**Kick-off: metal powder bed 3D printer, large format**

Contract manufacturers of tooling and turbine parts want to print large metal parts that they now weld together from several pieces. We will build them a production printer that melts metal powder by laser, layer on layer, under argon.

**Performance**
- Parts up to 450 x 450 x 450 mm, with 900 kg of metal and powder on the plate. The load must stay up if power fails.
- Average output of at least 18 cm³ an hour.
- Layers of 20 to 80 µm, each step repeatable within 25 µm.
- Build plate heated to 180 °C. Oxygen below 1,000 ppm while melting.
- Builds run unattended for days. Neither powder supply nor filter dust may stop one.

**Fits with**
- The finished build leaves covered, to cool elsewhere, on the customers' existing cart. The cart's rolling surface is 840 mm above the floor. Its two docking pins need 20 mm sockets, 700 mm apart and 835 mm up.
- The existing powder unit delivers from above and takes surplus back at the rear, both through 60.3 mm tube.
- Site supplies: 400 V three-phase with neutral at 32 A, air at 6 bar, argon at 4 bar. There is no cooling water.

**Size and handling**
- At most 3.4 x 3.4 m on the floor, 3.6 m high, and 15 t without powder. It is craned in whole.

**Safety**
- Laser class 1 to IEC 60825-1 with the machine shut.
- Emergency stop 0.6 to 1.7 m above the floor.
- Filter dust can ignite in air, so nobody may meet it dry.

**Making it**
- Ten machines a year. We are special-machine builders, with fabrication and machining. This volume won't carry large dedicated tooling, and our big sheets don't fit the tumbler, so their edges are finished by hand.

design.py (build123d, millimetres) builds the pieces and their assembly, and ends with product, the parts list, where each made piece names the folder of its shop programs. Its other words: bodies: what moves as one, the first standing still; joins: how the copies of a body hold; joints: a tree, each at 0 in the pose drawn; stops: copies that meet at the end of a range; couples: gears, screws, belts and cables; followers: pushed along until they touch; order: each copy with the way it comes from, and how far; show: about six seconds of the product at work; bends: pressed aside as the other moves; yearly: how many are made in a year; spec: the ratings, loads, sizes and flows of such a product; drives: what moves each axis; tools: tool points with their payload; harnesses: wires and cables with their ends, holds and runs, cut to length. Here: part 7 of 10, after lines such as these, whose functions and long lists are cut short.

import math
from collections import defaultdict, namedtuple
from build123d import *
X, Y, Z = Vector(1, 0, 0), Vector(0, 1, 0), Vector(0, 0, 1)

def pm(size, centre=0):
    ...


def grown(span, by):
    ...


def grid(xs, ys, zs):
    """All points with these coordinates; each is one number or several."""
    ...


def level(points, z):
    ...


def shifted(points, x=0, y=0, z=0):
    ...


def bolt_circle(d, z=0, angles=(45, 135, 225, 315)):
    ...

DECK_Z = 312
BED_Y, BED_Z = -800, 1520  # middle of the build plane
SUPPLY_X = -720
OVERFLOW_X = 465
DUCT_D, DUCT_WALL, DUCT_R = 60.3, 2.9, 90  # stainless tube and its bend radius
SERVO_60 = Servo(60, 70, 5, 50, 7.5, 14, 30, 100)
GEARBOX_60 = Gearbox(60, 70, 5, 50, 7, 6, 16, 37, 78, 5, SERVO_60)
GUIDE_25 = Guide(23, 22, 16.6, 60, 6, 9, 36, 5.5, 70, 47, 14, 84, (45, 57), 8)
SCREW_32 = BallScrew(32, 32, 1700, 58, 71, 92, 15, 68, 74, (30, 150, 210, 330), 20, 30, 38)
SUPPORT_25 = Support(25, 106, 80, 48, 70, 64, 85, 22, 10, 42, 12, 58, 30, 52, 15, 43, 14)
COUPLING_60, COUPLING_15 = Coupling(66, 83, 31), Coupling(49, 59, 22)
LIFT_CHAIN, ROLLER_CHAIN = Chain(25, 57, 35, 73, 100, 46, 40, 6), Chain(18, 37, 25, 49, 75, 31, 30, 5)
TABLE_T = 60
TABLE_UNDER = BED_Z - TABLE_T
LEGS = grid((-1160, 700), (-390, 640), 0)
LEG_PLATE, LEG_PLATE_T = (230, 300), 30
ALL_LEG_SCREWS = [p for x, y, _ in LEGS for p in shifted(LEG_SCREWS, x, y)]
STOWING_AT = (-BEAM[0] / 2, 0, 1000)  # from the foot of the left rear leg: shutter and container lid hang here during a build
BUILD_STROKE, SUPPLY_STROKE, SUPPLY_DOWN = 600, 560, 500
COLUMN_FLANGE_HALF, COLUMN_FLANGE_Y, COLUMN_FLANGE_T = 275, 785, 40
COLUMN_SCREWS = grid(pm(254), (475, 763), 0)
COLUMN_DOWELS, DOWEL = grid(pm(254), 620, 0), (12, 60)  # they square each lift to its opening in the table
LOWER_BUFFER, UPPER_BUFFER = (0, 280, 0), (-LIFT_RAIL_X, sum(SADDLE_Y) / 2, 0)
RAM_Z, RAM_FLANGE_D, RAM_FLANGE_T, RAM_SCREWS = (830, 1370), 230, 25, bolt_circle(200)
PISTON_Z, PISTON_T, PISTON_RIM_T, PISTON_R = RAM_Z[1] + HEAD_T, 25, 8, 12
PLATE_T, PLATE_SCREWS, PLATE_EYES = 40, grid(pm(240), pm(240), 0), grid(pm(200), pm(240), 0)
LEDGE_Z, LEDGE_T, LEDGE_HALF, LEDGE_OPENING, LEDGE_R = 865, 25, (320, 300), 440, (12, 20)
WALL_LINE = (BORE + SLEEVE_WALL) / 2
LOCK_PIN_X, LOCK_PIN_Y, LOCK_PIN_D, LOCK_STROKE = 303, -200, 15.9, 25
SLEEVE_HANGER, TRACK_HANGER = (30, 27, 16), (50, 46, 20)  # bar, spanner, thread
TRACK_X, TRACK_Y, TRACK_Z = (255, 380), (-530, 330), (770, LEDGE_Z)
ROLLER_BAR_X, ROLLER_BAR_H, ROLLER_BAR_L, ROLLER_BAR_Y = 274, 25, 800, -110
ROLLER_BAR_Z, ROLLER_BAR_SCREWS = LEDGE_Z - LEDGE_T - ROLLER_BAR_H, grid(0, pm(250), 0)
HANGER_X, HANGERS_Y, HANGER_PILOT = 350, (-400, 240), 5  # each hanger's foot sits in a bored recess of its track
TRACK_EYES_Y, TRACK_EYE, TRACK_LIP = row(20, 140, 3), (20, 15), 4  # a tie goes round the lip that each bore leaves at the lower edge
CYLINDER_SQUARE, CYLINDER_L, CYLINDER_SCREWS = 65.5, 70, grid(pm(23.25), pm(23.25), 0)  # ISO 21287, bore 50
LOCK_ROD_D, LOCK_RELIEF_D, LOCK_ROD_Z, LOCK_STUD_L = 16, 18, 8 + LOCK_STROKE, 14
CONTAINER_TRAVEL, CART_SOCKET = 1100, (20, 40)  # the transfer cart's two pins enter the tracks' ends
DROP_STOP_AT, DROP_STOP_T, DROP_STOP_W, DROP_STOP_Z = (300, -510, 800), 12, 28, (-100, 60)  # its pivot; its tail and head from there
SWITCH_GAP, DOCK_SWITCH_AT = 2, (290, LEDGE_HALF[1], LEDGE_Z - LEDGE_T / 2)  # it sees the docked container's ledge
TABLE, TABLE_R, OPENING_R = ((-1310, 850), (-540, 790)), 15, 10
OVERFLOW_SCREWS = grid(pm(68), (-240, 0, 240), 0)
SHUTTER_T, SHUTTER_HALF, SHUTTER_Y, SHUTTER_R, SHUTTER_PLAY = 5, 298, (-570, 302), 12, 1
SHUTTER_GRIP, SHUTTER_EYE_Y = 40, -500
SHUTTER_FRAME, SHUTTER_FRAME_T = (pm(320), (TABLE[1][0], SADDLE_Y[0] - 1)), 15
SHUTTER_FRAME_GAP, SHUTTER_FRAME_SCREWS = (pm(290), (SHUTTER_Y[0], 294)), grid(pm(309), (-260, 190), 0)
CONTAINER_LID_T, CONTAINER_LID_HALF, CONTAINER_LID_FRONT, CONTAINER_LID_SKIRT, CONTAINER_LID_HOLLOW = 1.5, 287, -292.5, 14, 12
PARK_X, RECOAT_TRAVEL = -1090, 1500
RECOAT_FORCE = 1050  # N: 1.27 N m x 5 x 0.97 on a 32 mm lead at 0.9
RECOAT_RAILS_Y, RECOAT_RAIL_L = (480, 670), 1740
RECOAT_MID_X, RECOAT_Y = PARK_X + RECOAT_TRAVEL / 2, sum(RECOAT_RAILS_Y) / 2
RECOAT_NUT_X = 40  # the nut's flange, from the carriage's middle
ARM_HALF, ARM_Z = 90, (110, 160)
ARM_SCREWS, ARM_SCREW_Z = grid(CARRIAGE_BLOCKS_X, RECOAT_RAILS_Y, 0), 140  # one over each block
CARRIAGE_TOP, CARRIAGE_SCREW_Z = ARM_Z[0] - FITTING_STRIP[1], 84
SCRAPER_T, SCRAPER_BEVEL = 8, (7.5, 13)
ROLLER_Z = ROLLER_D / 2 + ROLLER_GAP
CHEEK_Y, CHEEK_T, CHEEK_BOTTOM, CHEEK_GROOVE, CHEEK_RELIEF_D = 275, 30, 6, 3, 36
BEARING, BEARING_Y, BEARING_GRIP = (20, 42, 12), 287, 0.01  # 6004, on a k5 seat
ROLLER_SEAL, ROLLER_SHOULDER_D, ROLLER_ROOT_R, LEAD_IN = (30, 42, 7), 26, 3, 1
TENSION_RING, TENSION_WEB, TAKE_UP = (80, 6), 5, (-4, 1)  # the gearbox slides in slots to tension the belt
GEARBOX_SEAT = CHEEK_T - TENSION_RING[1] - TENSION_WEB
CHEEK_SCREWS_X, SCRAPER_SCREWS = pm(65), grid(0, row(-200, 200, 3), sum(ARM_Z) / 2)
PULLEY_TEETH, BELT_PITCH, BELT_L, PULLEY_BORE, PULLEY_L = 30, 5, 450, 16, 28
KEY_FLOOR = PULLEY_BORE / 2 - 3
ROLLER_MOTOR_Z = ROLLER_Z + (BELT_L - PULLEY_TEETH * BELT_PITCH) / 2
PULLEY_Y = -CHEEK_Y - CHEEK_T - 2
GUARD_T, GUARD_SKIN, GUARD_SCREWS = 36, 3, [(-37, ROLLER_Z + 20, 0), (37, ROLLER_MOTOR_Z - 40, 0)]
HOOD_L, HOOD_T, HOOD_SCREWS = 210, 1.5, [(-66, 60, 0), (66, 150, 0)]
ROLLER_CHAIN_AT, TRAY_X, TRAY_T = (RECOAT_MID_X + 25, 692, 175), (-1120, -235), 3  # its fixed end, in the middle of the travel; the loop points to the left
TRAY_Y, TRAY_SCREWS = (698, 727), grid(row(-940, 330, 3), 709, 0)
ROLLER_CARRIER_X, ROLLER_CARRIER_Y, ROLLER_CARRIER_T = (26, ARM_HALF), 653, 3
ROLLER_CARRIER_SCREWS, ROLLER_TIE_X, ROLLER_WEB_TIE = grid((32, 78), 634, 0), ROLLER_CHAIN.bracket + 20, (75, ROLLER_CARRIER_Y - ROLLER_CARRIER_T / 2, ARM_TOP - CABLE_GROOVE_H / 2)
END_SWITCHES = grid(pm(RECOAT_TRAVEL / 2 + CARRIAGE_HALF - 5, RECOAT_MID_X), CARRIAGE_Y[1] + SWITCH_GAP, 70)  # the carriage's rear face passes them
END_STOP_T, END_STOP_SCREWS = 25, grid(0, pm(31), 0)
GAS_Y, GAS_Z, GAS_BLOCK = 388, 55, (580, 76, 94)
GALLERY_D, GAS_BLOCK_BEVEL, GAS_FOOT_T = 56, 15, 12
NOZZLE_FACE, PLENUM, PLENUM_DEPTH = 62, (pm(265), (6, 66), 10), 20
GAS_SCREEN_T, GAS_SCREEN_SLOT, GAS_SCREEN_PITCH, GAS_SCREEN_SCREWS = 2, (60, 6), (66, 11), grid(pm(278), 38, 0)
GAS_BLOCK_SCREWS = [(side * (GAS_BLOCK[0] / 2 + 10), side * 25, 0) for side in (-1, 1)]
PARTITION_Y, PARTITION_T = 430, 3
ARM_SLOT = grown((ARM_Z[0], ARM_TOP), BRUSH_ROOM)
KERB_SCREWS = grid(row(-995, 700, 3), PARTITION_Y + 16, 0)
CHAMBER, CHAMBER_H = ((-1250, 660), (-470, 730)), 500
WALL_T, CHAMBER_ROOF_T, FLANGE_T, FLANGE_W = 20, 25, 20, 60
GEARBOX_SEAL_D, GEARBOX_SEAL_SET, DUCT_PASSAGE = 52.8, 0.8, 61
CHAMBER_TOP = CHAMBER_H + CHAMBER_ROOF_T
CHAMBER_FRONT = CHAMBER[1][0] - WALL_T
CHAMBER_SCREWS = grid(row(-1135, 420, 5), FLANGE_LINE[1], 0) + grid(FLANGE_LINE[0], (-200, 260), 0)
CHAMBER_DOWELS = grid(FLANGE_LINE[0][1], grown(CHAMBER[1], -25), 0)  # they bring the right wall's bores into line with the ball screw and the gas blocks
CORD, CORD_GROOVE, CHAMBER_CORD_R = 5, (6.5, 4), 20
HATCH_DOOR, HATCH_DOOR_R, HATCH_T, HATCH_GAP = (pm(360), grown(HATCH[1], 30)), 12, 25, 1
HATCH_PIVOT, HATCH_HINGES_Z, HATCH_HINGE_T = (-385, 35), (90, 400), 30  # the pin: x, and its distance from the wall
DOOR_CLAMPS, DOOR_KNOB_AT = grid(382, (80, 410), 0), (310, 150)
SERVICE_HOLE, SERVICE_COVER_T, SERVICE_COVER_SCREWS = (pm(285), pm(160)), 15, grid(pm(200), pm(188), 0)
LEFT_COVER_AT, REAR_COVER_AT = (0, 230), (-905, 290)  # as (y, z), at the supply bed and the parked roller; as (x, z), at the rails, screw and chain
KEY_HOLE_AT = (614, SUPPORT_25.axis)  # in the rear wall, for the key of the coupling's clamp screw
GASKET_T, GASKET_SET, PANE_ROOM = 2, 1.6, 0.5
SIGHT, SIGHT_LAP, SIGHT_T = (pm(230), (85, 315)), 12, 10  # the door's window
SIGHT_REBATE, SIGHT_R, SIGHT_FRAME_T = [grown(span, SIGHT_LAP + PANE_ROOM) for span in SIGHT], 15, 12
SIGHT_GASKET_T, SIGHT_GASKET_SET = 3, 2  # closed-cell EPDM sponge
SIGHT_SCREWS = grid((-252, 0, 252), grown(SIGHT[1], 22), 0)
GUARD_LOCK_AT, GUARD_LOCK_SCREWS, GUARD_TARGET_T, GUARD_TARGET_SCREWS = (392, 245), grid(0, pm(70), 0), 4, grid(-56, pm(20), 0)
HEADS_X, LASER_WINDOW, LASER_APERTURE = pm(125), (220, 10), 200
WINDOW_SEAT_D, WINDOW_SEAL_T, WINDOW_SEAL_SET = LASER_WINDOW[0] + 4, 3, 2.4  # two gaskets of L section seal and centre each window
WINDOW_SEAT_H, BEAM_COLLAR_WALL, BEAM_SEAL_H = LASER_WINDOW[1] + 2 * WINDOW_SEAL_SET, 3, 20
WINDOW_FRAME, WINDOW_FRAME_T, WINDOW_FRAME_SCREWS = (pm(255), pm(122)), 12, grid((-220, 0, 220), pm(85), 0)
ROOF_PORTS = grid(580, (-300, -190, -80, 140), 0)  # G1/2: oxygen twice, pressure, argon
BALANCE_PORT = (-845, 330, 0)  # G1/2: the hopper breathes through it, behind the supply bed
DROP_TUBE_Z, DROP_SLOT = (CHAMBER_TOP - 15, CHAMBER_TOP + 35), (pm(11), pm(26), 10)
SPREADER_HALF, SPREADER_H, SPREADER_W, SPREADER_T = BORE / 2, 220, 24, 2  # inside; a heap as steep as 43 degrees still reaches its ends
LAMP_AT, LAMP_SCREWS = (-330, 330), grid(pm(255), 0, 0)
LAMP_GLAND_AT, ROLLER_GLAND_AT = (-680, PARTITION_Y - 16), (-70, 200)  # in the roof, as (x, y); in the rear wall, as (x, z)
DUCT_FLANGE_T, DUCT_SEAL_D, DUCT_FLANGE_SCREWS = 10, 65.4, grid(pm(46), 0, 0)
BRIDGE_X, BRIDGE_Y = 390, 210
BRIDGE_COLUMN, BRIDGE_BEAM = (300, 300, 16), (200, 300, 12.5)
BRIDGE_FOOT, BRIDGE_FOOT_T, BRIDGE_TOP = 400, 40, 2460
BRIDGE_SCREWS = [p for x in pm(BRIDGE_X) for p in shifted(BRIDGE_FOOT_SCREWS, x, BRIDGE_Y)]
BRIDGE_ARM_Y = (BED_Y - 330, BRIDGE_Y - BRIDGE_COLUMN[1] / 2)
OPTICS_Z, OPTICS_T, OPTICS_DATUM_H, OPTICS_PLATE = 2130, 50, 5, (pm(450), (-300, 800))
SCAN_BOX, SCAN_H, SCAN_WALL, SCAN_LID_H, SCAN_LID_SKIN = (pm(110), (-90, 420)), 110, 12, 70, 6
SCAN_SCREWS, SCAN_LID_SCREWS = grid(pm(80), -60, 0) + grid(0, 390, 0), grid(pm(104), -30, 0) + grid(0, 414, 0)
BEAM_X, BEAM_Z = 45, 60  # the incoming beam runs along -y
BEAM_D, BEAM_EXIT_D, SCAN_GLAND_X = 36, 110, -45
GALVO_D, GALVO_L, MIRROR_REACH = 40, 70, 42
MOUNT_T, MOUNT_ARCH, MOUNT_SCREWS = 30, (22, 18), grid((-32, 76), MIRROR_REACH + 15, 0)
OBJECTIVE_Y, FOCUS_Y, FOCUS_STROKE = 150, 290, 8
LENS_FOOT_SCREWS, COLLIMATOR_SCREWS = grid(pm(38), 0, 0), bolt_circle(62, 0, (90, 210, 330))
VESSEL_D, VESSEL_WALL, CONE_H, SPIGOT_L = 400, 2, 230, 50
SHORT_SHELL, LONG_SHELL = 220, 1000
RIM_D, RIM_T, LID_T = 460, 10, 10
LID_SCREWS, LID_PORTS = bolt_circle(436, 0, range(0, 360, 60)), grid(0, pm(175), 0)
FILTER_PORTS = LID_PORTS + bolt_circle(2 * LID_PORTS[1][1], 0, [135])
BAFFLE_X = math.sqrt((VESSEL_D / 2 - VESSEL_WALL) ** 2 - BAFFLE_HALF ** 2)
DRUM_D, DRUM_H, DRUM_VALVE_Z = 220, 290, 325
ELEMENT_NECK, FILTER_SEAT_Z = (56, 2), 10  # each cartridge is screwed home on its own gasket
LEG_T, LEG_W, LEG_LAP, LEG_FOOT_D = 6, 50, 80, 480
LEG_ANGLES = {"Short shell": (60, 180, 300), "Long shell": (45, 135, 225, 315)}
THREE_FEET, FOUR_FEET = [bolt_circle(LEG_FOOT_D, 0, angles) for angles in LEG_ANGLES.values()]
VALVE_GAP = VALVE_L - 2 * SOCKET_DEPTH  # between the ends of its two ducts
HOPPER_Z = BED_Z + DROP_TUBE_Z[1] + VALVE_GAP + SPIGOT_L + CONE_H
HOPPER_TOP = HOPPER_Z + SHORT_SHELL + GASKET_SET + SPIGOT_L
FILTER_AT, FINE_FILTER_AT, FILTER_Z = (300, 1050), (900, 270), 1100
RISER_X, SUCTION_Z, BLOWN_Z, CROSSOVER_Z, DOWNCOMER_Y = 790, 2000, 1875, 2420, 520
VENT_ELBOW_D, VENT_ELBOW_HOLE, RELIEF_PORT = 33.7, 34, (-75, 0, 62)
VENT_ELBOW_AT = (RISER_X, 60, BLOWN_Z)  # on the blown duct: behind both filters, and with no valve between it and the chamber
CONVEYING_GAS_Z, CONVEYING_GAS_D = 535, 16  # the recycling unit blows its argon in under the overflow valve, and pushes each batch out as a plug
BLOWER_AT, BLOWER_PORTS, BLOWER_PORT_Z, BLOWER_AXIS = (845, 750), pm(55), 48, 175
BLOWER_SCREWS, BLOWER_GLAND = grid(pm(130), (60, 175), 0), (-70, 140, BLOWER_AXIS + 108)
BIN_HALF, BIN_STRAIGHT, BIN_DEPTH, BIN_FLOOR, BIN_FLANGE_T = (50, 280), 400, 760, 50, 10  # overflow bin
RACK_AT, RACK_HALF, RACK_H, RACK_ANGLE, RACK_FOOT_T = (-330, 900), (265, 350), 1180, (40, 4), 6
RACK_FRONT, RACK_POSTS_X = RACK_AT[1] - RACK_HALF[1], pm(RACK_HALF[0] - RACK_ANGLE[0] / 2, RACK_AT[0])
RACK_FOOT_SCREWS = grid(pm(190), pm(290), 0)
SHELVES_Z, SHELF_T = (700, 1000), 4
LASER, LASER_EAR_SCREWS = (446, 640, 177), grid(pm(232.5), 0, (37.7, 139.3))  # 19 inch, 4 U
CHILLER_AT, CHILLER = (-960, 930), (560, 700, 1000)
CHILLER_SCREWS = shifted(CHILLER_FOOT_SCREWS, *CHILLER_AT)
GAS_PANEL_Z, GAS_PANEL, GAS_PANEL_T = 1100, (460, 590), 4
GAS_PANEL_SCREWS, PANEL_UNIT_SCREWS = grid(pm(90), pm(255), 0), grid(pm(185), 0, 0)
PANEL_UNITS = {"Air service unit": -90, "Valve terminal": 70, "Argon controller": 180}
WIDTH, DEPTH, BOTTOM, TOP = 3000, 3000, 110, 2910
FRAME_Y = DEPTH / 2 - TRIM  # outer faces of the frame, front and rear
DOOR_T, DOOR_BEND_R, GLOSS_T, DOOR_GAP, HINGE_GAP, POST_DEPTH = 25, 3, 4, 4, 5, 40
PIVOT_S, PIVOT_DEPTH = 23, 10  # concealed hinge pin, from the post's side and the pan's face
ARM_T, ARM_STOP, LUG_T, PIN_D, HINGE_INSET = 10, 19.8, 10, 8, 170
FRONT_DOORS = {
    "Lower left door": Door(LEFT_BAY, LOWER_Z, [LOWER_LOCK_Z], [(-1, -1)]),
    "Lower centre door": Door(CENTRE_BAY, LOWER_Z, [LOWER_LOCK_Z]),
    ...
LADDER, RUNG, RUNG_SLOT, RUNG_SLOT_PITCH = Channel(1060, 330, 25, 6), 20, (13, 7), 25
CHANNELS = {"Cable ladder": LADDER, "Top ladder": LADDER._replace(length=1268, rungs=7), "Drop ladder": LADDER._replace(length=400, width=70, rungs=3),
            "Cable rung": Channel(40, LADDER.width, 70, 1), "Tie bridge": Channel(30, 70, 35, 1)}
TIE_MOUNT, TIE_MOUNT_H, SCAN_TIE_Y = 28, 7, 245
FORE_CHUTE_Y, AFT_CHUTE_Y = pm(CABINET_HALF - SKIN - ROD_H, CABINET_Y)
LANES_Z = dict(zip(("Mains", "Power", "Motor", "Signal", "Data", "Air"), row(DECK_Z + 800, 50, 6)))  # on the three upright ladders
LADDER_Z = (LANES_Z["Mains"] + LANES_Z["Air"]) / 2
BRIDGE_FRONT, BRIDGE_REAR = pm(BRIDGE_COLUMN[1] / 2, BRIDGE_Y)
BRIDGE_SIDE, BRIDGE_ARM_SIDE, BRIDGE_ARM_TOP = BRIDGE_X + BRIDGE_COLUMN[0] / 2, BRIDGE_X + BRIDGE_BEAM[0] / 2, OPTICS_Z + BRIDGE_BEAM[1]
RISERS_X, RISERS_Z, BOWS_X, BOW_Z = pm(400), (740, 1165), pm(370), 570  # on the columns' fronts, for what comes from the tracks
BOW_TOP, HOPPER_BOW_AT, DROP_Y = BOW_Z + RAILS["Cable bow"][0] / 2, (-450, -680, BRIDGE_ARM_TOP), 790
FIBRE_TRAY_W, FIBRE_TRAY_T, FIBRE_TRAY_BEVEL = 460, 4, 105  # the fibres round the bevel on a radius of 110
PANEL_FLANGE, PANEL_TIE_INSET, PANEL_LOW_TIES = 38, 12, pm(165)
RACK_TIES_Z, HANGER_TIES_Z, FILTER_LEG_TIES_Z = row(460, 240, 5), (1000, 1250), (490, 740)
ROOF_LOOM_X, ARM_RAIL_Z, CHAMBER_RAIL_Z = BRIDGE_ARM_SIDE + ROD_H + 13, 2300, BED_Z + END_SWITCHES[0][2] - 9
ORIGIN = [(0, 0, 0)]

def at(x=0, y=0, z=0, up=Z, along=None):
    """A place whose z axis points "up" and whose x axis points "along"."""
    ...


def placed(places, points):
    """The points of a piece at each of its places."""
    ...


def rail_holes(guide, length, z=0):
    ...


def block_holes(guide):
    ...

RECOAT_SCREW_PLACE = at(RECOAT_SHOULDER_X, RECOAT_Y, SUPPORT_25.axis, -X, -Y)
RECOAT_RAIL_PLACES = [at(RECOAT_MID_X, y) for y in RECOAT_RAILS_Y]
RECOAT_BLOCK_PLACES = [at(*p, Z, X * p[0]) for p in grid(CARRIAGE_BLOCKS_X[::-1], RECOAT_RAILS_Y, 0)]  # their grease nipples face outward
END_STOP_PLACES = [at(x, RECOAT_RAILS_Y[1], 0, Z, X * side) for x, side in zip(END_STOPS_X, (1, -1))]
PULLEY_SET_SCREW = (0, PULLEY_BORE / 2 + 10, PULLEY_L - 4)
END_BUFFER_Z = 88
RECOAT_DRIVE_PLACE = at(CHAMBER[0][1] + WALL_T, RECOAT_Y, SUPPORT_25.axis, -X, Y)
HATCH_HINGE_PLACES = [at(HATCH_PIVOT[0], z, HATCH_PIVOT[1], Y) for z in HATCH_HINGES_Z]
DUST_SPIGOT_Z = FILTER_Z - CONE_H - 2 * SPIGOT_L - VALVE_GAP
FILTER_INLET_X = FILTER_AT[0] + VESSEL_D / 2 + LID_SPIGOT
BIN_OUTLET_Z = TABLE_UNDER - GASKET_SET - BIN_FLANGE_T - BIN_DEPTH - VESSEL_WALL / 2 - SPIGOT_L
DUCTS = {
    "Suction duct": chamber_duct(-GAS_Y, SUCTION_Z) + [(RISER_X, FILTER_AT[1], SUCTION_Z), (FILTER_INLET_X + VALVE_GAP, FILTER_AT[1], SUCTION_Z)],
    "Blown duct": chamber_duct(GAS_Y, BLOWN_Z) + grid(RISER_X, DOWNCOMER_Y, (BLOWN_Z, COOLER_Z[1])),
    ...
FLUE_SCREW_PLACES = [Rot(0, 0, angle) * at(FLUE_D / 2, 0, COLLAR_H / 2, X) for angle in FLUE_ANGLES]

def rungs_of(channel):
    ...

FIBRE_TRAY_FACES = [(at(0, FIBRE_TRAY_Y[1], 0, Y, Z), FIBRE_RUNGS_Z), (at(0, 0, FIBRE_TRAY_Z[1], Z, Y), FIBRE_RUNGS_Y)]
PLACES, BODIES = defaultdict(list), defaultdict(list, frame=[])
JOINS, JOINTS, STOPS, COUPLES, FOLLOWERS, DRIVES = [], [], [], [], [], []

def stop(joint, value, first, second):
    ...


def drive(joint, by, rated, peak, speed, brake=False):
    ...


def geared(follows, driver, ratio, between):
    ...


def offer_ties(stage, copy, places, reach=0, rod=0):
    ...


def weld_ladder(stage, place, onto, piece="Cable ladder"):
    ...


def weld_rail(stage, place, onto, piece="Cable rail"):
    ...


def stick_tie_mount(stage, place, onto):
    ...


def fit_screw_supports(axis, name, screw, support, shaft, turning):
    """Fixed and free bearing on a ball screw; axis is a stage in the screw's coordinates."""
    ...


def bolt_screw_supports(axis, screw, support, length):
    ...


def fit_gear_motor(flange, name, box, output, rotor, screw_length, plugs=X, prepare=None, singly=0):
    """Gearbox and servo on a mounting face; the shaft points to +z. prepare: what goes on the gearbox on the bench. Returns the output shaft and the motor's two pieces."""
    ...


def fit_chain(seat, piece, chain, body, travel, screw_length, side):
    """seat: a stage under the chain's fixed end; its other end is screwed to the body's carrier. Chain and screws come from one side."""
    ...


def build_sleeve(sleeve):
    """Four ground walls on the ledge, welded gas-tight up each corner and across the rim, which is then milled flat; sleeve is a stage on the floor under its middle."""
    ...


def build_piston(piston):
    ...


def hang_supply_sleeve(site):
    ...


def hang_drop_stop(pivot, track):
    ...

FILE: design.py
def dock_container(site):
    container = site.aside("build container", body="container")
    ledge = build_sleeve(container)
    piston = container.aside("build piston", at(z=PISTON_Z), "build piston")
    base = build_piston(piston)
    piston.put("Pull stud", way=-Z)
    piston.put("Build plate", at(z=2 * PISTON_T))
    piston.screws(12, 35, level(PLATE_SCREWS, 2 * PISTON_T + PLATE_T - 18))
    container.take(piston)
    site.take(container, -Z)
    for side, hand in ((-1, "Left"), (1, "Right")):
        joint = f"{hand.lower()} lock"
        hangers = site.each("Track hanger", [at(side * HANGER_X, y, TRACK_Z[1]) for y in HANGERS_Y], -Z)
        offer_ties(site, hangers[1], [at(side * (HANGER_X + TRACK_HANGER[0] / 2), HANGERS_Y[1], z, X, Z) for z in HANGER_TIES_Z])
        bench = site.aside(f"{hand.lower()} track")
        track = bench.put(f"{hand} track", at(z=TRACK_Z[0]))
        bench.put("Roller bar", at(side * ROLLER_BAR_X, ROLLER_BAR_Y, ROLLER_BAR_Z))
        bench.screws(6, 25, shifted(ROLLER_BAR_SCREWS, side * ROLLER_BAR_X, ROLLER_BAR_Y, ROLLER_BAR_Z + ROLLER_BAR_H - 11))
        offer_ties(bench, track, [at(side * TRACK_X[1], y, TRACK_Z[0], along=Y) for y in TRACK_EYES_Y])
        if side > 0:
            bench.put("Dock switch", at(*shifted([DOCK_SWITCH_AT], y=SWITCH_GAP)[0], -Y), Y)
            hang_drop_stop(bench.within(at(*DROP_STOP_AT)), track)
        lock = bench.within(at(side * LOCK_PIN_X, LOCK_PIN_Y, TRACK_Z[0]))
        cylinder = lock.unit({"Lock cylinder": None, "Lock cylinder rod": joint}, way=-Z)
        lock.screws(6, 80, level(CYLINDER_SCREWS, -CYLINDER_L), -Z)
        lock.put("Lock pin", at(z=LOCK_ROD_Z), body=joint)
        lock.joint(joint, "slide", axis=-Z, range=[0, LOCK_STROKE])
        drive(joint, cylinder, 1050, 1050, 100)
        site.take(bench, -Z)
        site.screws(20, 130, grid(side * HANGER_X, HANGERS_Y, TRACK_Z[0]), -Z)
    released = {"build lift": -BUILD_STROKE, "left lock": LOCK_STROKE, "right lock": LOCK_STROKE, "drop stop": 90}
    site.joint("container", "slide", (ROLLER_BAR_X, 0, LEDGE_Z - LEDGE_T), -Y, range=[0, CONTAINER_TRAVEL], comes_out=True, lifts_off=True,
               after=opened(FRONT_DOORS, "Lower centre door", "Upper centre door") | released)
    stop("container", 0, ledge, track)
    site.joint("build piston", "slide", (0, 0, PISTON_Z), on="container", range=[LEDGE_Z - PISTON_Z, 0])
    FOLLOWERS.append({"joint": "build piston", "between": [base, "Heater plate-1"], "toward": -1})
    stop("build piston", LEDGE_Z - PISTON_Z, base, ledge)


BED = at(0, BED_Y, BED_Z)


def fit_table(machine):
    bench = machine.aside("table")
    table = bench.put("Table", BED)
    bench.each("Dock seal", [at(x, BED_Y, TABLE_UNDER) for x in (0, SUPPLY_X)], -Z, glue=table)
    bench.put("Shutter frame", at(0, BED_Y, TABLE_UNDER), -Z)
    bench.screws(8, 30, shifted(SHUTTER_FRAME_SCREWS, 0, BED_Y, TABLE_UNDER - SHUTTER_FRAME_T), -Z)
    buffers = bench.each("Lift buffer", [at(UPPER_BUFFER[0] + x, UPPER_BUFFER[1] + BED_Y, TABLE_UNDER, -Z) for x in (0, SUPPLY_X)], -Z)
    stick_tie_mount(bench, BED * at(ROLLER_GLAND_AT[0], TABLE[1][1], -TABLE_T / 2, Y, Z), table)
    stop("build lift", 0, "Knee-1", buffers[0])
    stop("supply lift", SUPPLY_DOWN, "Knee-2", buffers[1])
    hang_supply_sleeve(bench.within(at(SUPPLY_X, BED_Y)))
    dock_container(bench.within(at(0, BED_Y)))
    hang_overflow_bin(bench.within(at(OVERFLOW_X, BED_Y, TABLE_UNDER)))
    machine.take(bench, Z, 1200)
    under = machine.within(at(0, BED_Y, TABLE_UNDER))
    for k, x in enumerate((0, SUPPLY_X)):
        under.each("Dowel", [at(*p) for p in shifted(COLUMN_DOWELS, x, 0, -COLUMN_FLANGE_T)], -Z, DOWEL[1] + 2, press=f"Lift column-{k + 1}")
    under.screws(20, 60, level(ALL_LEG_SCREWS, -LEG_PLATE_T), -Z, singly=50)
    under.screws(16, 70, level(COLUMN_SCREWS + shifted(COLUMN_SCREWS, SUPPLY_X), -COLUMN_FLANGE_T), -Z)
    machine.screws(12, 100, shifted(RAM_SCREWS, SUPPLY_X, BED_Y, RAM_Z[1] - RAM_FLANGE_T - SUPPLY_DOWN), -Z, "supply lift", singly=50)
    line = machine.aside("powder return")
    pipe = lay_duct(line, "Powder return pipe", Z, 0, clamp="Valve body-1")
    line.put("Conveying gas union", at(OVERFLOW_X + DUCT_D / 2, BED_Y, CONVEYING_GAS_Z, X), X, weld=pipe)
    machine.take(line, [Z * -30, Y * 1200])


def stow_shutter(machine):
    peg = machine.within(at(*shifted(LEGS, 0, BED_Y, DECK_Z)[1]) * at(*STOWING_AT, -X, Y))
    peg.put("Shutter", at(0, -SHUTTER_EYE_Y))
    peg.put("Container lid", at(0, WALL_LINE, SHUTTER_T + CONTAINER_LID_T, -Z, -X))
    peg.put("Stowing knob", at(z=SHUTTER_T + CONTAINER_LID_T))


def build_roller_arm(arm):
    arm.put("Recoater arm")
    cheeks, seals = [arm.put("Rear cheek", at(0, CHEEK_Y, 0, Y, -X), -Z)], []
    arm.screws(8, 45, grid(CHEEK_SCREWS_X, CHEEK_Y + CHEEK_T / 2, ARM_SCREW_Z))
    spindle = arm.aside("roller", at(0, 0, ROLLER_Z, -Y), "roller")
    roller = spindle.put("Roller")
    for side in (-1, 1):
        seals.append(spindle.put("Roller seal", at(z=side * (CHEEK_Y + LEAD_IN), up=Z * side), Z * side, body=arm.body))
        inner, _ = spindle.unit({"Roller bearing inner": None, "Roller bearing outer": arm.body}, at(z=side * BEARING_Y, up=Z * side), Z * side)
        JOINS.append([roller, inner, "press"])
    arm.take(spindle, -Y)
    front = arm.within(at(0, -CHEEK_Y, 0, -Y))
    cheeks.append(front.put("Front cheek"))
    JOINS.extend([plate, seal, "press"] for plate, seal in zip(cheeks, seals))
    front.screws(8, 45, grid(CHEEK_SCREWS_X, sum(ARM_Z) / 2, CHEEK_T))
    front.put("Tension ring", at(0, ROLLER_MOTOR_Z, GEARBOX_SEAT + TENSION_WEB))
    _, servo = fit_gear_motor(front.within(at(0, ROLLER_MOTOR_Z, GEARBOX_SEAT)), "Recoater", GEARBOX_60, "roller pulley", "roller rotor", 16, singly=SERVO_60.length - 6)
    belt = arm.within(at(0, PULLEY_Y, 0, -Y))
    belt.put("Roller key", at(KEY_FLOOR, ROLLER_Z, PULLEY_L / 2), X, body="roller")
    pulleys = []
    for body, z in (("roller pulley", ROLLER_MOTOR_Z), ("roller", ROLLER_Z)):
        hub = belt.within(at(0, z, PULLEY_L, -Z), body)  # toward the cheek, where its set screw bears on the full shaft
        pulleys.append(hub.put("Pulley", way=-Z))
        hub.put("Set screw", at(*PULLEY_SET_SCREW, Y), Y, 15)
    loop = belt.copy("Roller belt", at(0, (ROLLER_Z + ROLLER_MOTOR_Z) / 2, PULLEY_L - 2.5, -Z))
    belt.steps.append({"put": [loop], "in_place": "wound"})
    front.put("Belt guard", at(z=CHEEK_T))
    front.screws(4, 45, level(GUARD_SCREWS, CHEEK_T + GUARD_T))
    arm.put("Motor hood", at(0, -CHEEK_Y, ARM_Z[1]))
    arm.screws(5, 12, shifted(HOOD_SCREWS, 0, -CHEEK_Y, ARM_Z[1] + HOOD_T))
    arm.put("Scraper", at(ARM_HALF), X)
    arm.screws(6, 20, shifted(SCRAPER_SCREWS, ARM_HALF + SCRAPER_T), X)
    arm.joint("roller", "hinge", (0, 0, ROLLER_Z), -Y)
    COUPLES.insert(0, {"follows": "roller pulley", "drive": "roller", "between": pulleys, "belt": loop})
    drive("roller", servo, 6, 18, 3600)  # 1.27 N m x 5 x 0.95


def fit_recoater(machine):
    bed = machine.within(BED)
    bed.each("Recoater rail", RECOAT_RAIL_PLACES)
    bed.screws(6, 25, placed(RECOAT_RAIL_PLACES, rail_holes(GUIDE_25, RECOAT_RAIL_L, GUIDE_25.height - GUIDE_25.sink)))
    kerb = bed.put("Kerb")
    bed.screws(6, 12, level(KERB_SCREWS, PARTITION_T))
    bed.put("Slot brush", at(0, PARTITION_Y + PARTITION_T / 2, ARM_SLOT[0]), clamp=kerb)
    for piece, y in (("Suction block", -GAS_Y), ("Nozzle block", GAS_Y)):
        bed.put(piece, at(0, y))
        bed.screws(6, 25, shifted(GAS_BLOCK_SCREWS, 0, y, GAS_FOOT_T))
    outlet = bed.within(at(0, GAS_Y - NOZZLE_FACE, 0, -Y))
    outlet.put("Nozzle screen")
    outlet.screws(5, 12, level(GAS_SCREEN_SCREWS, GAS_SCREEN_T))
    bed.joint("recoater", "slide", (PARK_X, RECOAT_RAILS_Y[0], GUIDE_25.height / 2), X, range=[0, RECOAT_TRAVEL])
    slide = bed.within(at(PARK_X), "recoater")
    slide.each("Recoater block", RECOAT_BLOCK_PLACES[:2], -X, 300)
    slide.each("Recoater block", RECOAT_BLOCK_PLACES[2:], -X, 300)
    bench = slide.aside("recoater carriage")
    carriage = bench.put("Carriage")
    axis, nut = bench.within(at(-PARK_X) * RECOAT_SCREW_PLACE), bench.within(at(RECOAT_NUT_X, RECOAT_Y, SUPPORT_25.axis, -X, -Y))
    pair = bench.step([axis.copy("Recoater screw", Location(), "recoater screw"), nut.copy("Recoater nut", Location())], X, 300)
    nut.screws(8, 30, bolt_circle(SCREW_32.circle, -SCREW_32.flange_t, SCREW_32.angles), -Z)
    fit_screw_supports(axis, "Recoater", SCREW_32, SUPPORT_25, pair[0], "recoater screw")
    slide.take(bench)
    slide.screws(8, 60, level(placed(RECOAT_BLOCK_PLACES, block_holes(GUIDE_25)), CARRIAGE_SCREW_Z))
    geared("recoater screw", "recoater", 360 / SCREW_32.lead, pair)
    bolt_screw_supports(bed.within(RECOAT_SCREW_PLACE), SCREW_32, SUPPORT_25, 90)
    bed.steps[-1]["aside"] = {name: [200, 0, 0] for name in BODIES["recoater"]}  # the carriage is wound off the free support
    for place, value in zip(END_STOP_PLACES, (0, RECOAT_TRAVEL)):
        end = bed.aside(f"end stop at {value}", place)
        end.put("End stop")
        stop("recoater", value, carriage, end.put("Recoater buffer", at(END_STOP_T / 2, 0, END_BUFFER_Z, X), X))
        bed.take(end)
    bed.screws(8, 30, level(placed(END_STOP_PLACES, END_STOP_SCREWS), 15))
    slide.each("Fitting strip", [at(0, y, CARRIAGE_TOP) for y in RECOAT_RAILS_Y])
    arm = slide.aside("roller arm")
    build_roller_arm(arm)
    slide.take(arm)
    slide.screws(12, 60, level(ARM_SCREWS, ARM_SCREW_Z))
    bed.put("Chain tray", way=Y)
    bed.screws(6, 12, level(TRAY_SCREWS, TRAY_T), beyond=X * 1200)
    slide.put("Roller chain carrier")
    slide.screws(5, 12, level(ROLLER_CARRIER_SCREWS, ARM_Z[1] + ROLLER_CARRIER_T))
    fit_chain(bed.within(at(*ROLLER_CHAIN_AT, Z, -X)), "Roller chain", ROLLER_CHAIN, "recoater", RECOAT_TRAVEL, 8, -300)


UNCLAMPED = {"lower door clamp": 90, "upper door clamp": 90}


def fit_chamber_door(front, wall, blocks):
    """front: a stage on the front wall's outer face."""
    body, face = "chamber door", HATCH_GAP + HATCH_T
    leaf = front.aside(body, body=body)
    door = leaf.put("Chamber door", at(z=HATCH_GAP))
    leaf.each("Chamber hinge ear", HATCH_HINGE_PLACES, -X, weld=door)
    seal = leaf.put("Chamber door seal", way=-Z, glue=door)
    leaf.put("Sight gasket", at(z=face - SIGHT_T - 2 * SIGHT_GASKET_SET))
    leaf.put("Sight glass", at(z=face - SIGHT_GASKET_SET))
    leaf.put("Sight gasket", at(z=face - SIGHT_GASKET_SET))
    leaf.put("Sight frame", at(z=face))
    leaf.put("Guard lock target", at(*GUARD_LOCK_AT, face))
    leaf.screws(5, 20, level(SIGHT_SCREWS, face + SIGHT_FRAME_T))
    leaf.screws(5, 14, shifted(GUARD_TARGET_SCREWS, *GUARD_LOCK_AT, face + GUARD_TARGET_T))
    leaf.put("Door knob", at(*DOOR_KNOB_AT, face))
    front.put("Guard lock", at(*GUARD_LOCK_AT))
    front.screws(5, 35, shifted(GUARD_LOCK_SCREWS, *GUARD_LOCK_AT, face))
    front.take(leaf)
    front.each("Hinge pin", HATCH_HINGE_PLACES, Y, 30)
    for clamp, point, side in zip(UNCLAMPED, DOOR_CLAMPS, (-1, 1)):
        parts = front.unit({"Swing clamp base": None, "Swing clamp lever": clamp}, at(*point))
        front.joint(clamp, "hinge", point, Z * side, range=[0, UNCLAMPED[clamp]], holds_by=parts)
    front.joint(body, "hinge", (HATCH_PIVOT[0], HATCH_HINGES_Z[0], HATCH_PIVOT[1]), -Y, range=[0, 90], after=opened(FRONT_DOORS, "Upper centre door") | UNCLAMPED)
    stop(body, 0, seal, wall)
    stop(body, 90, door, blocks[0])

def fit_chamber(machine):
    bed = machine.within(BED)
    (x0, x1), (y0, y1) = [grown(span, WALL_T) for span in CHAMBER]
    front_face, partition_face = at(0, CHAMBER_FRONT, 0, -Y), at(0, PARTITION_Y, 0, -Y)
    box = bed.aside("chamber")
    flange = box.put("Chamber flange")
    long_walls = [box.put("Chamber front wall", front_face, weld=flange), box.put("Chamber rear wall", at(0, y1, 0, Y, -X), weld=flange)]
    end_walls = [box.put("Chamber left wall", at(x0, 0, 0, -X, -Y), -X, weld=[flange, *long_walls]),
                 box.put("Chamber right wall", at(x1, 0, 0, X, Y), X, weld=[flange, *long_walls])]
    partition = box.put("Partition", partition_face, Z, 400, weld=end_walls)
    roof = box.put("Chamber roof", at(z=CHAMBER_TOP), weld=long_walls + end_walls)
    box.put("Drop tube", at(SUPPLY_X, 0, DROP_TUBE_Z[0]), Z, 300, weld=roof)
    spreader = box.aside("spreader", at(SUPPLY_X, 0, CHAMBER_H, X, Y))
    pan = spreader.put("Spreader pan", at(z=-SPREADER_W / 2 - SPREADER_T), weld=roof)
    spreader.put("Spreader cover", at(z=SPREADER_W / 2), weld=[pan, roof])
    box.take(spreader, -Z)
    collars = box.each("Beam collar", [at(x, 0, CHAMBER_TOP) for x in HEADS_X], weld=roof)
    box.put("Purge bar", at(0, ROOF_PORTS[-1][1], CHAMBER_H), -Z, weld=[roof, end_walls[1]])
    blocks = box.within(front_face).each("Chamber hinge block", HATCH_HINGE_PLACES, weld=long_walls[0])
    weld_rail(box, at(-850, y1, CHAMBER_RAIL_Z - BED_Z, Y), long_walls[1])
    stick_tie_mount(box, front_face * at(ROOF_LOOM_X, CHAMBER_H - 20, 0, Z, Y), long_walls[0])
    lamp = box.within(partition_face * at(*LAMP_AT))
    lamp.put("Chamber lamp")
    lamp.screws(5, 12, level(LAMP_SCREWS, 7))
    box.put("Slot brush", at(0, PARTITION_Y + PARTITION_T / 2, ARM_SLOT[1], -Z), -Z, clamp=partition)
    box.put("Roller gland", at(ROLLER_GLAND_AT[0], y1, ROLLER_GLAND_AT[1], Y), Y)
    box.put("Lamp gland", at(*LAMP_GLAND_AT, CHAMBER_TOP))
    ceiling = box.within(at(z=CHAMBER_H))
    ceiling.each("Window seal", [at(x, 0, WINDOW_SEAT_H, -Z) for x in HEADS_X], -Z)
    ceiling.each("Laser window", [at(x, 0, WINDOW_SEAT_H - WINDOW_SEAL_SET) for x in HEADS_X], -Z)
    ceiling.each("Window seal", [at(x) for x in HEADS_X], -Z)
    ceiling.put("Window frame", way=-Z)
    ceiling.screws(6, 25, level(WINDOW_FRAME_SCREWS, -WINDOW_FRAME_T), -Z)
    bed.put("Chamber seal", at(z=CORD / 2 - CORD_GROOVE[1]))
    bed.take(box, Z, 400)
    bed.each("Dowel", [at(*p, -Z) for p in level(CHAMBER_DOWELS, FLANGE_T)], Z, DOWEL[1] + 2, press="Table-1")
    bed.screws(10, 25, level(CHAMBER_SCREWS, FLANGE_T - 11))
    bed.each("End switch", [at(*p, -Y) for p in END_SWITCHES], Y)

    def couple(bench, output):
        bench.put("Gearbox seal", at(z=GEARBOX_SEAL_SET / 2))
        bench.put("Recoater coupling", at(z=GEARBOX_60.reach - COUPLING_15.hub), body="recoater screw", clamp=[output, "Recoater screw-1"])

    _, servo = fit_gear_motor(bed.within(RECOAT_DRIVE_PLACE), "Recoater", GEARBOX_60, "recoater screw", "recoater rotor", 16, prepare=couple)
    drive("recoater", servo, RECOAT_FORCE, 3 * RECOAT_FORCE, 320)
    bed.put("Bore plug", at(KEY_HOLE_AT[0], y1, KEY_HOLE_AT[1], Y), Y)
    for place in (at(x0, *LEFT_COVER_AT, -X, -Y), at(REAR_COVER_AT[0], y1, REAR_COVER_AT[1], Y, -X)):
        hole = bed.within(place)
        bench = hole.aside(f"service cover {len(PLACES['Service cover']) + 1}")
        bench.put("Service cover seal", way=-Z, glue=bench.put("Service cover"))
        hole.take(bench)
        hole.screws(8, 25, level(SERVICE_COVER_SCREWS, SERVICE_COVER_T))
    top = bed.within(at(z=CHAMBER_TOP))
    for x, collar in zip(HEADS_X, collars):
        machine.put("Beam seal", at(x, BED_Y, OPTICS_Z - OPTICS_T), press=collar)
    for piece, point in zip(("Oxygen sensor", "Oxygen sensor", "Pressure sensor", "Argon inlet"), ROOF_PORTS):
        top.put(piece, at(*point))
    top.put("Argon inlet", at(*BALANCE_PORT))
    fit_chamber_door(bed.within(front_face), long_walls[0], blocks)


def build_scan_head(head):
    stick_tie_mount(head, at(SCAN_GLAND_X, SCAN_TIE_Y, SCAN_WALL, along=Y), head.put("Scan housing"))
    mount = head.aside(f"{head.name} mirrors", at(z=BEAM_Z))
    mount.put("Mirror mount")
    grip = MIRROR_REACH + MOUNT_T / 2
    for sweep_way, place, set_screw in (("y", at(BEAM_X, 0, 0, Z, Y - X), (BEAM_X, -30, grip, -Y)), ("x", at(0, 0, 0, Y, X - Z), (0, grip, 30, Z))):
        joint, galvo = f"{head.name} {sweep_way} mirror", mount.within(place)
        drive(joint, galvo.unit({"Galvanometer": None, "Scan mirror": joint}, way=-Z, travel=120), 0.3, 1.2, 2000)
        galvo.joint(joint, "hinge", (0, 0, MIRROR_REACH), range=[-11, 11])
        mount.put("Set screw", at(*set_screw), set_screw[3], 15)
    head.take(mount, Z, 200)
    head.screws(6, 16, level(MOUNT_SCREWS, 7), -Z)
    joint = f"{head.name} focus"
    head.put("Objective lens", at(BEAM_X, OBJECTIVE_Y, SCAN_WALL), Z, 200)
    drive(joint, head.unit({"Focus actuator": None, "Focus lens": joint}, at(BEAM_X, FOCUS_Y, SCAN_WALL), Z, 200), 20, 60, 500)
    head.joint(joint, "slide", (BEAM_X, FOCUS_Y, BEAM_Z), Y, range=list(pm(FOCUS_STROKE)))
    head.screws(5, 16, placed([at(BEAM_X, y, SCAN_WALL + 8) for y in (OBJECTIVE_Y, FOCUS_Y)], LENS_FOOT_SCREWS))
    rear = head.within(at(BEAM_X, SCAN_BOX[1][1], BEAM_Z, Y))
    rear.put("Collimator")
    rear.screws(4, 16, level(COLLIMATOR_SCREWS, 8))
    head.put("Scanner gland", at(SCAN_GLAND_X, SCAN_BOX[1][1], BEAM_Z, Y), Y)


def weld_cable_ways(bridge, columns, arms, plate):
    front_ladder = weld_ladder(bridge, at(0, BRIDGE_FRONT, LADDER_Z, -Y), columns)
    offer_ties(bridge, front_ladder, [at(rungs_of(LADDER)[0], BRIDGE_FRONT - LADDER.height, LANES_Z["Air"], -Y, Z)])
    rear_ladder = weld_ladder(bridge, at(0, BRIDGE_REAR, LADDER_Z, Y), columns)
    side_ladder = weld_ladder(bridge, at(BRIDGE_SIDE, 600, LADDER_Z, X), columns[1])
    weld_ladder(bridge, at(BRIDGE_SIDE, DROP_Y, LADDER_Z - (LADDER.width + CHANNELS["Drop ladder"].length) / 2, X, Z), side_ladder, "Drop ladder")
    weld_ladder(bridge, at(134, AFT_CHUTE_Y + RUNG_SLOT_PITCH, BRIDGE_ARM_TOP), arms, "Top ladder")
    tray = bridge.put("Fibre tray", weld=[rear_ladder, plate])
    offer_ties(bridge, tray, [face * at(x) for face, rungs in FIBRE_TRAY_FACES for x in rungs], FIBRE_TRAY_W / 2 - 2 * RUNG)
    for x, z, bow_x, column in zip(RISERS_X, RISERS_Z, BOWS_X, columns):
        weld_rail(bridge, at(x, BRIDGE_FRONT, z, -Y, Z), column)
        weld_rail(bridge, at(bow_x, BRIDGE_FRONT, BOW_Z, -Y, Z), column, "Cable bow")
    weld_rail(bridge, at(-BRIDGE_SIDE, BRIDGE_Y, 1850, -X, Z), columns[0])
    weld_rail(bridge, at(BRIDGE_SIDE, BRIDGE_Y, 1550, X, Z), columns[1], "Long cable rail")
    weld_rail(bridge, at(-BRIDGE_ARM_SIDE, -260, ARM_RAIL_Z, -X), arms[0])
    weld_rail(bridge, at(BRIDGE_ARM_SIDE, -540, ARM_RAIL_Z, X), arms[1], "Long cable rail")
    weld_rail(bridge, at(*HOPPER_BOW_AT, along=Y), arms[0], "Long cable bow")


def fit_optics(machine):
    bridge = machine.aside("optics bridge")
    arm_z = OPTICS_Z + BRIDGE_BEAM[1] / 2
    plate = bridge.put("Optics plate", at(0, BED_Y, OPTICS_Z))
    arms = bridge.each("Bridge arm", [at(x, BRIDGE_ARM_Y[0], arm_z, Y) for x in pm(BRIDGE_X)], weld=plate)
    bridge.put("Arm tie", at(BRIDGE_BEAM[0] / 2 - BRIDGE_X, BRIDGE_ARM_Y[0] + 115, arm_z, X), Z, 300, weld=arms)
    columns = []
    for x, arm in zip(pm(BRIDGE_X), arms):
        columns.append(bridge.put("Bridge column", at(x, BRIDGE_Y, DECK_Z + BRIDGE_FOOT_T), Y, weld=arm))
        bridge.put("Bridge foot", at(x, BRIDGE_Y, DECK_Z), -Z, weld=columns[-1])
        bridge.put("Bridge cap", at(x, BRIDGE_Y, BRIDGE_TOP), weld=columns[-1])
        bridge.put("Arm cap", at(x, BRIDGE_ARM_Y[0], arm_z, -Y), -Y, weld=arm)
    bridge.put("Column tie", at(BRIDGE_COLUMN[0] / 2 - BRIDGE_X, BRIDGE_Y, OPTICS_Z - 200, X), Y, 300, weld=columns)
    weld_cable_ways(bridge, columns, arms, plate)
    machine.take(bridge, [Vector(0, 6, 30), Y * 1500])
    machine.screws(20, 70, level(BRIDGE_SCREWS, DECK_Z + BRIDGE_FOOT_T))
    for name, x in zip(("left", "right"), HEADS_X):
        site = machine.within(at(x, BED_Y, OPTICS_Z))
        head = site.aside(f"{name} head")
        build_scan_head(head)
        site.take(head, [Z * 70, Y * 1400])
        site.screws(8, 25, level(SCAN_SCREWS, SCAN_WALL))
        site.put("Scan lid", at(z=SCAN_H))
        site.screws(6, 80, level(SCAN_LID_SCREWS, SCAN_H + SCAN_LID_H))


def fit_valve(stage, name, pipe, is_open):
    """stage: on the pipe's end, z out of the pipe; the actuator points to +x."""
    valve = stage.within(at(z=VALVE_GAP / 2))
    parts = valve.step([valve.copy("Valve body", Location(), clamp=pipe), valve.copy("Valve disc", at(up=Y) if is_open else Location(), name)], Z, 40)
    valve.joint(name, "hinge", axis=X, range=[0, 90])
    drive(name, parts, 15, 15, 90)
    return parts[0]


def build_vessel(vessel, shell_piece, leg_piece, floor, lid_piece, ports):
    """Shell, cone, legs and bolted lid, and a filter's cartridge. Returns the lower, the upper and the side spigot."""
    height = LONG_SHELL if shell_piece == "Long shell" else SHORT_SHELL
    hanging, standing = lid_piece == "Filter lid", lid_piece == "Fine filter lid"
    shell = vessel.put(shell_piece, at(along=-X))
    if standing:
        vessel.put("Filter seat", at(z=FILTER_SEAT_Z), -Z, weld=shell)
    if hanging:
        vessel.put("Filter baffle", at(BAFFLE_X, up=X), Z, height, weld=shell)
    cone = vessel.put("Vessel cone", way=-Z, weld=shell)
    outlet = vessel.put("Spigot", at(z=-CONE_H - SPIGOT_L), -Z, weld=cone)
    vessel.put("Vessel rim", at(z=height - RIM_T), weld=shell)
    vessel.each(leg_piece, [Rot(0, 0, angle) * at(VESSEL_D / 2, 0, floor) for angle in LEG_ANGLES[shell_piece]], -Z, weld=shell)
    side = vessel.put("Spigot", at(VESSEL_D / 2 - LID_T, 0, SUCTION_Z - FILTER_Z, X), X, weld=shell) if hanging else None
    if standing:
        vessel.put("Fine filter cartridge", at(z=FILTER_SEAT_Z + LID_T, up=-Z), Z, height)
    vessel.put("Lid gasket", at(z=height))
    cover = vessel.aside(f"{vessel.name} lid", at(z=height + GASKET_SET))
    lid = cover.put(lid_piece)
    inlet = cover.put("Spigot", at(z=LID_T * hanging), weld=lid)
    if hanging:
        cover.put("Filter cartridge", way=-Z)
    for piece, point in zip(ports, level(FILTER_PORTS, LID_T)):
        cover.put(piece, at(*point), Z, 260)
    vessel.take(cover, Z, height)
    vessel.screws(8, 20, level(LID_SCREWS, height + GASKET_SET + LID_T))
    return outlet, inlet, side


def hang_overflow_bin(site):
    bin_ = site.aside("overflow bin", at(z=-GASKET_SET))
    flange = bin_.put("Bin flange")
    wrapper = [bin_.put("Bin wrapper", at(z=-BIN_FLANGE_T), -Z, weld=flange)]
    wrapper.append(bin_.put("Bin wrapper", at(0, 0, -BIN_FLANGE_T, Z, -X), -Y, weld=[flange, *wrapper]))
    for side in (-1, 1):
        bin_.put("Bin side", at(side * BIN_HALF[0], 0, -BIN_FLANGE_T, X * side, Y * side), X * side, weld=[flange, *wrapper])
    outlet = at(z=BIN_OUTLET_Z - TABLE_UNDER + GASKET_SET)
    fit_valve(bin_.within(outlet * at(up=-Z)), "overflow valve", bin_.put("Spigot", outlet, -Z, weld=wrapper), False)
    site.put("Bin gasket", way=-Z)
    site.take(bin_, -Z)
    site.screws(8, 25, level(OVERFLOW_SCREWS, -GASKET_SET - BIN_FLANGE_T), -Z)


def lay_duct(stage, piece, way, travel, **joins):
    return stage.put(piece, at(*DUCTS[piece][0]), way, travel, **joins)


def fit_hopper(machine):
    roof = BED_Z + CHAMBER_TOP
    valve = fit_valve(machine.within(at(SUPPLY_X, BED_Y, BED_Z + DROP_TUBE_Z[1], Z, -X)), "refill valve", "Drop tube-1", False)
    hopper = machine.aside("hopper", at(SUPPLY_X, BED_Y, HOPPER_Z))
    outlet, inlet, _ = build_vessel(hopper, "Short shell", "Hopper leg", roof - HOPPER_Z, "Hopper lid", ["Low level probe", "High level probe", "Hopper vent filter"])
    machine.take(hopper, Z, 500)
    JOINS.append([valve, outlet, "clamp"])
    machine.screws(10, 20, shifted(THREE_FEET, SUPPLY_X, BED_Y, roof + LEG_T))
    valve = fit_valve(machine.within(at(SUPPLY_X, BED_Y, HOPPER_TOP, Z, -X)), "feed valve", inlet, False)
    machine.put("Feed stub", at(SUPPLY_X, BED_Y, HOPPER_TOP + VALVE_GAP), clamp=valve)


def fit_chamber_duct(machine, piece, cooled=False, **joins):
    """Returns the pipe at its far end."""
    wall = at(CHAMBER[0][1] + WALL_T, *DUCTS[piece][0][1:], X)
    bench = machine.aside(piece.lower())
    pipe = lay_duct(bench, piece, Z, 0, **joins)
    bench.put("Duct flange", wall, -X, 500, weld=pipe)
    bench.put("Duct seal", wall * at(z=0.8), -X, 500)
    if cooled:
        bench.put("Vent elbow", at(*VENT_ELBOW_AT), -X, weld=pipe)
        cooler = bench.put("Gas cooler", at(*DUCTS["Cooler duct"][0]), -Z, clamp=pipe)
        pipe = lay_duct(bench, "Cooler duct", -Z, 100, clamp=cooler)
    machine.take(bench, X, 450)
    machine.within(wall).screws(6, 20, level(DUCT_FLANGE_SCREWS, DUCT_FLANGE_T))
    return pipe


def fit_gas_loop(machine):
    floor = machine.within(at(*FILTER_AT, DECK_Z, Z, Y))
    drum, flap = floor.step([floor.copy("Dust drum", Location()), floor.copy("Drum valve disc", at(z=DRUM_VALVE_Z, up=Y), "drum valve")], Z, 100)
    floor.joint("drum valve", "hinge", (0, 0, DRUM_VALVE_Z), -X, range=[0, 90], holds_by=[drum, flap])
    neck = machine.within(at(*FILTER_AT, DUST_SPIGOT_Z, Z, Y))
    stub = neck.put("Spigot", clamp=neck.put("Duct clamp", at(along=-Y), clamp=drum))
    valve = fit_valve(neck.within(at(z=SPIGOT_L)), "dust valve", stub, False)
    coarse = machine.aside("filter", at(*FILTER_AT, FILTER_Z))
    lower, upper, side = build_vessel(coarse, "Long shell", "Filter leg", DECK_Z - FILTER_Z, "Filter lid", ["Pressure sensor", "Flooding valve", "Filter vent valve"])
    weld_rail(coarse, at(0, -VESSEL_D / 2, 650, -Y, Z), "Long shell-1")
    offer_ties(machine.within(place_of("Filter leg-1")), "Filter leg-1", [at(LEG_T, 0, z, X, Z) for z in FILTER_LEG_TIES_Z], LEG_W / 2)
    machine.take(coarse, Z, 1000)
    JOINS.append([valve, lower, "clamp"])
    machine.screws(10, 25, shifted(FOUR_FEET, *FILTER_AT, DECK_Z + LEG_T))
    inlet = fit_valve(machine.within(at(FILTER_INLET_X, FILTER_AT[1], SUCTION_Z, X, -Z)), "filter inlet valve", side, True)
    outlet = fit_valve(machine.within(at(*shifted(DUCTS["Crossover duct"], z=-VALVE_GAP)[0], Z, -X)), "filter outlet valve", upper, True)
    blown = fit_chamber_duct(machine, "Blown duct", cooled=True)
    machine.put("Relief valve", at(*VENT_ELBOW_AT) * at(*RELIEF_PORT))
    fit_chamber_duct(machine, "Suction duct", clamp=inlet)
    fine = machine.aside("fine filter")
    lower, upper, _ = build_vessel(fine.within(at(*FINE_FILTER_AT, FILTER_Z)), "Short shell", "Filter leg", DECK_Z - FILTER_Z, "Fine filter lid", ["Pressure sensor", "Filter vent valve", "Flooding valve"])
    seat = fine.within(at(*shifted(DUCTS["Blower duct"][:1], z=VALVE_GAP / 2)[0]))
    sucked = lay_duct(fine, "Blower duct", -Z, 100, clamp=seat.put("Hand valve", way=-Z, clamp=lower))
    machine.take(fine, [Z * 170, X * 600])
    machine.screws(10, 25, shifted(THREE_FEET, *FINE_FILTER_AT, DECK_Z + LEG_T))
    clamp = machine.put("Duct clamp", at(*DUCTS["Crossover duct"][-1]), clamp=upper)
    crossover = machine.aside("crossover")
    crossover.put("Pulse tank", at(*FILTER_AT, CROSSOVER_Z), weld=lay_duct(crossover, "Crossover duct", Z, 0, clamp=[outlet, clamp]))
    machine.take(crossover, Z, 1200)
    blower = machine.unit({"Blower": None, "Impeller": "blower"}, at(*BLOWER_AT, DECK_Z), Y, 600)
    JOINS.extend([blower[0], pipe, "clamp"] for pipe in (blown, sucked))
    machine.screws(10, 25, shifted(BLOWER_SCREWS, *BLOWER_AT, DECK_Z + 5))
    machine.joint("blower", "hinge", (*BLOWER_AT, DECK_Z + BLOWER_AXIS), Y)
    drive("blower", blower, 7, 16, 17400)


def fit_supplies(machine):
    site = machine.within(at(*RACK_AT, DECK_Z))
    rack = site.aside("laser rack")
    foot = rack.put("Rack foot")
    corners = zip(grid(pm(RACK_HALF[0]), pm(RACK_HALF[1]), 0), (X, -Y, Y, -X))
    posts = rack.each("Rack post", [at(*p, Z, along) for p, along in corners], weld=foot)
    weld_rail(rack, at(z=RACK_FOOT_T, along=Y), foot)
    for post, x in zip(posts[::2], RACK_POSTS_X):
        offer_ties(machine, post, [at(x, RACK_FRONT, z, -Y, Z) for z in RACK_TIES_Z], RACK_ANGLE[0] / 2)
    for z in SHELVES_Z:
        rack.put("Rack shelf", at(z=z), Z, RACK_H, weld=posts)
    site.take(rack)
    site.screws(10, 25, level(RACK_FOOT_SCREWS, RACK_FOOT_T))
    lasers = [at(0, RACK_HALF[1], z) for z in SHELVES_Z]
    site.each("Fibre laser", lasers, Y, 750)
    site.screws(6, 12, placed(lasers, shifted(LASER_EAR_SCREWS, y=4)), Y)
    machine.put("Chiller", at(*CHILLER_AT, DECK_Z))
    machine.screws(10, 25, level(CHILLER_SCREWS, DECK_Z + 5))
    collar = machine.within(at(*CHILLER_AT, DECK_Z + CHILLER[2]))
    collar.put("Chiller flue")
    for place in FLUE_SCREW_PLACES:
        collar.within(place).screws(6, 10, ORIGIN)
    panel = machine.within(at(-BRIDGE_X - BRIDGE_COLUMN[0] / 2, BRIDGE_Y, GAS_PANEL_Z, -X, -Y))
    sheet = panel.put("Gas panel")
    offer_ties(panel, sheet, [at(s, LADDER_Z - GAS_PANEL_Z, PANEL_TIE_INSET - PANEL_FLANGE, X, Z) for s in pm(GAS_PANEL[0] / 2)], LADDER.width / 2 - RUNG)
    offer_ties(panel, sheet, [at(s, -GAS_PANEL[1] / 2, GAS_PANEL_T) for s in PANEL_LOW_TIES])
    panel.screws(8, 20, level(GAS_PANEL_SCREWS, GAS_PANEL_T))
    for piece, z in PANEL_UNITS.items():
        panel.put(piece, at(0, z, GAS_PANEL_T))
        panel.screws(6, 12, shifted(PANEL_UNIT_SCREWS, 0, z, GAS_PANEL_T + 6))


FRONT = at(0, -FRAME_Y - POST_DEPTH, 0, -Y, X)
REAR = at(0, FRAME_Y + POST_DEPTH, 0, Y, -X)
RIGHT = at(WIDTH / 2, 0, 0, X, Y)
LEFT = at(-WIDTH / 2, 0, 0, -X, -Y)


def pivot(door):
    """The hinge line on the wall: s and depth."""
    return door.bay.posts[door.bay.hinge > 0] + door.bay.hinge * PIVOT_S, -PIVOT_DEPTH - GLOSS_T * door.glazed


def hinge_heights(door):
    low, high = grown(door.height, -HINGE_INSET)
    return (low, high) if high - low < 1500 else (low, (low + high) / 2, high)


def hinge_plate(door, z):
    s, depth = pivot(door)
    return at(s, z, depth, Y * -door.bay.hinge, X * -door.bay.hinge)
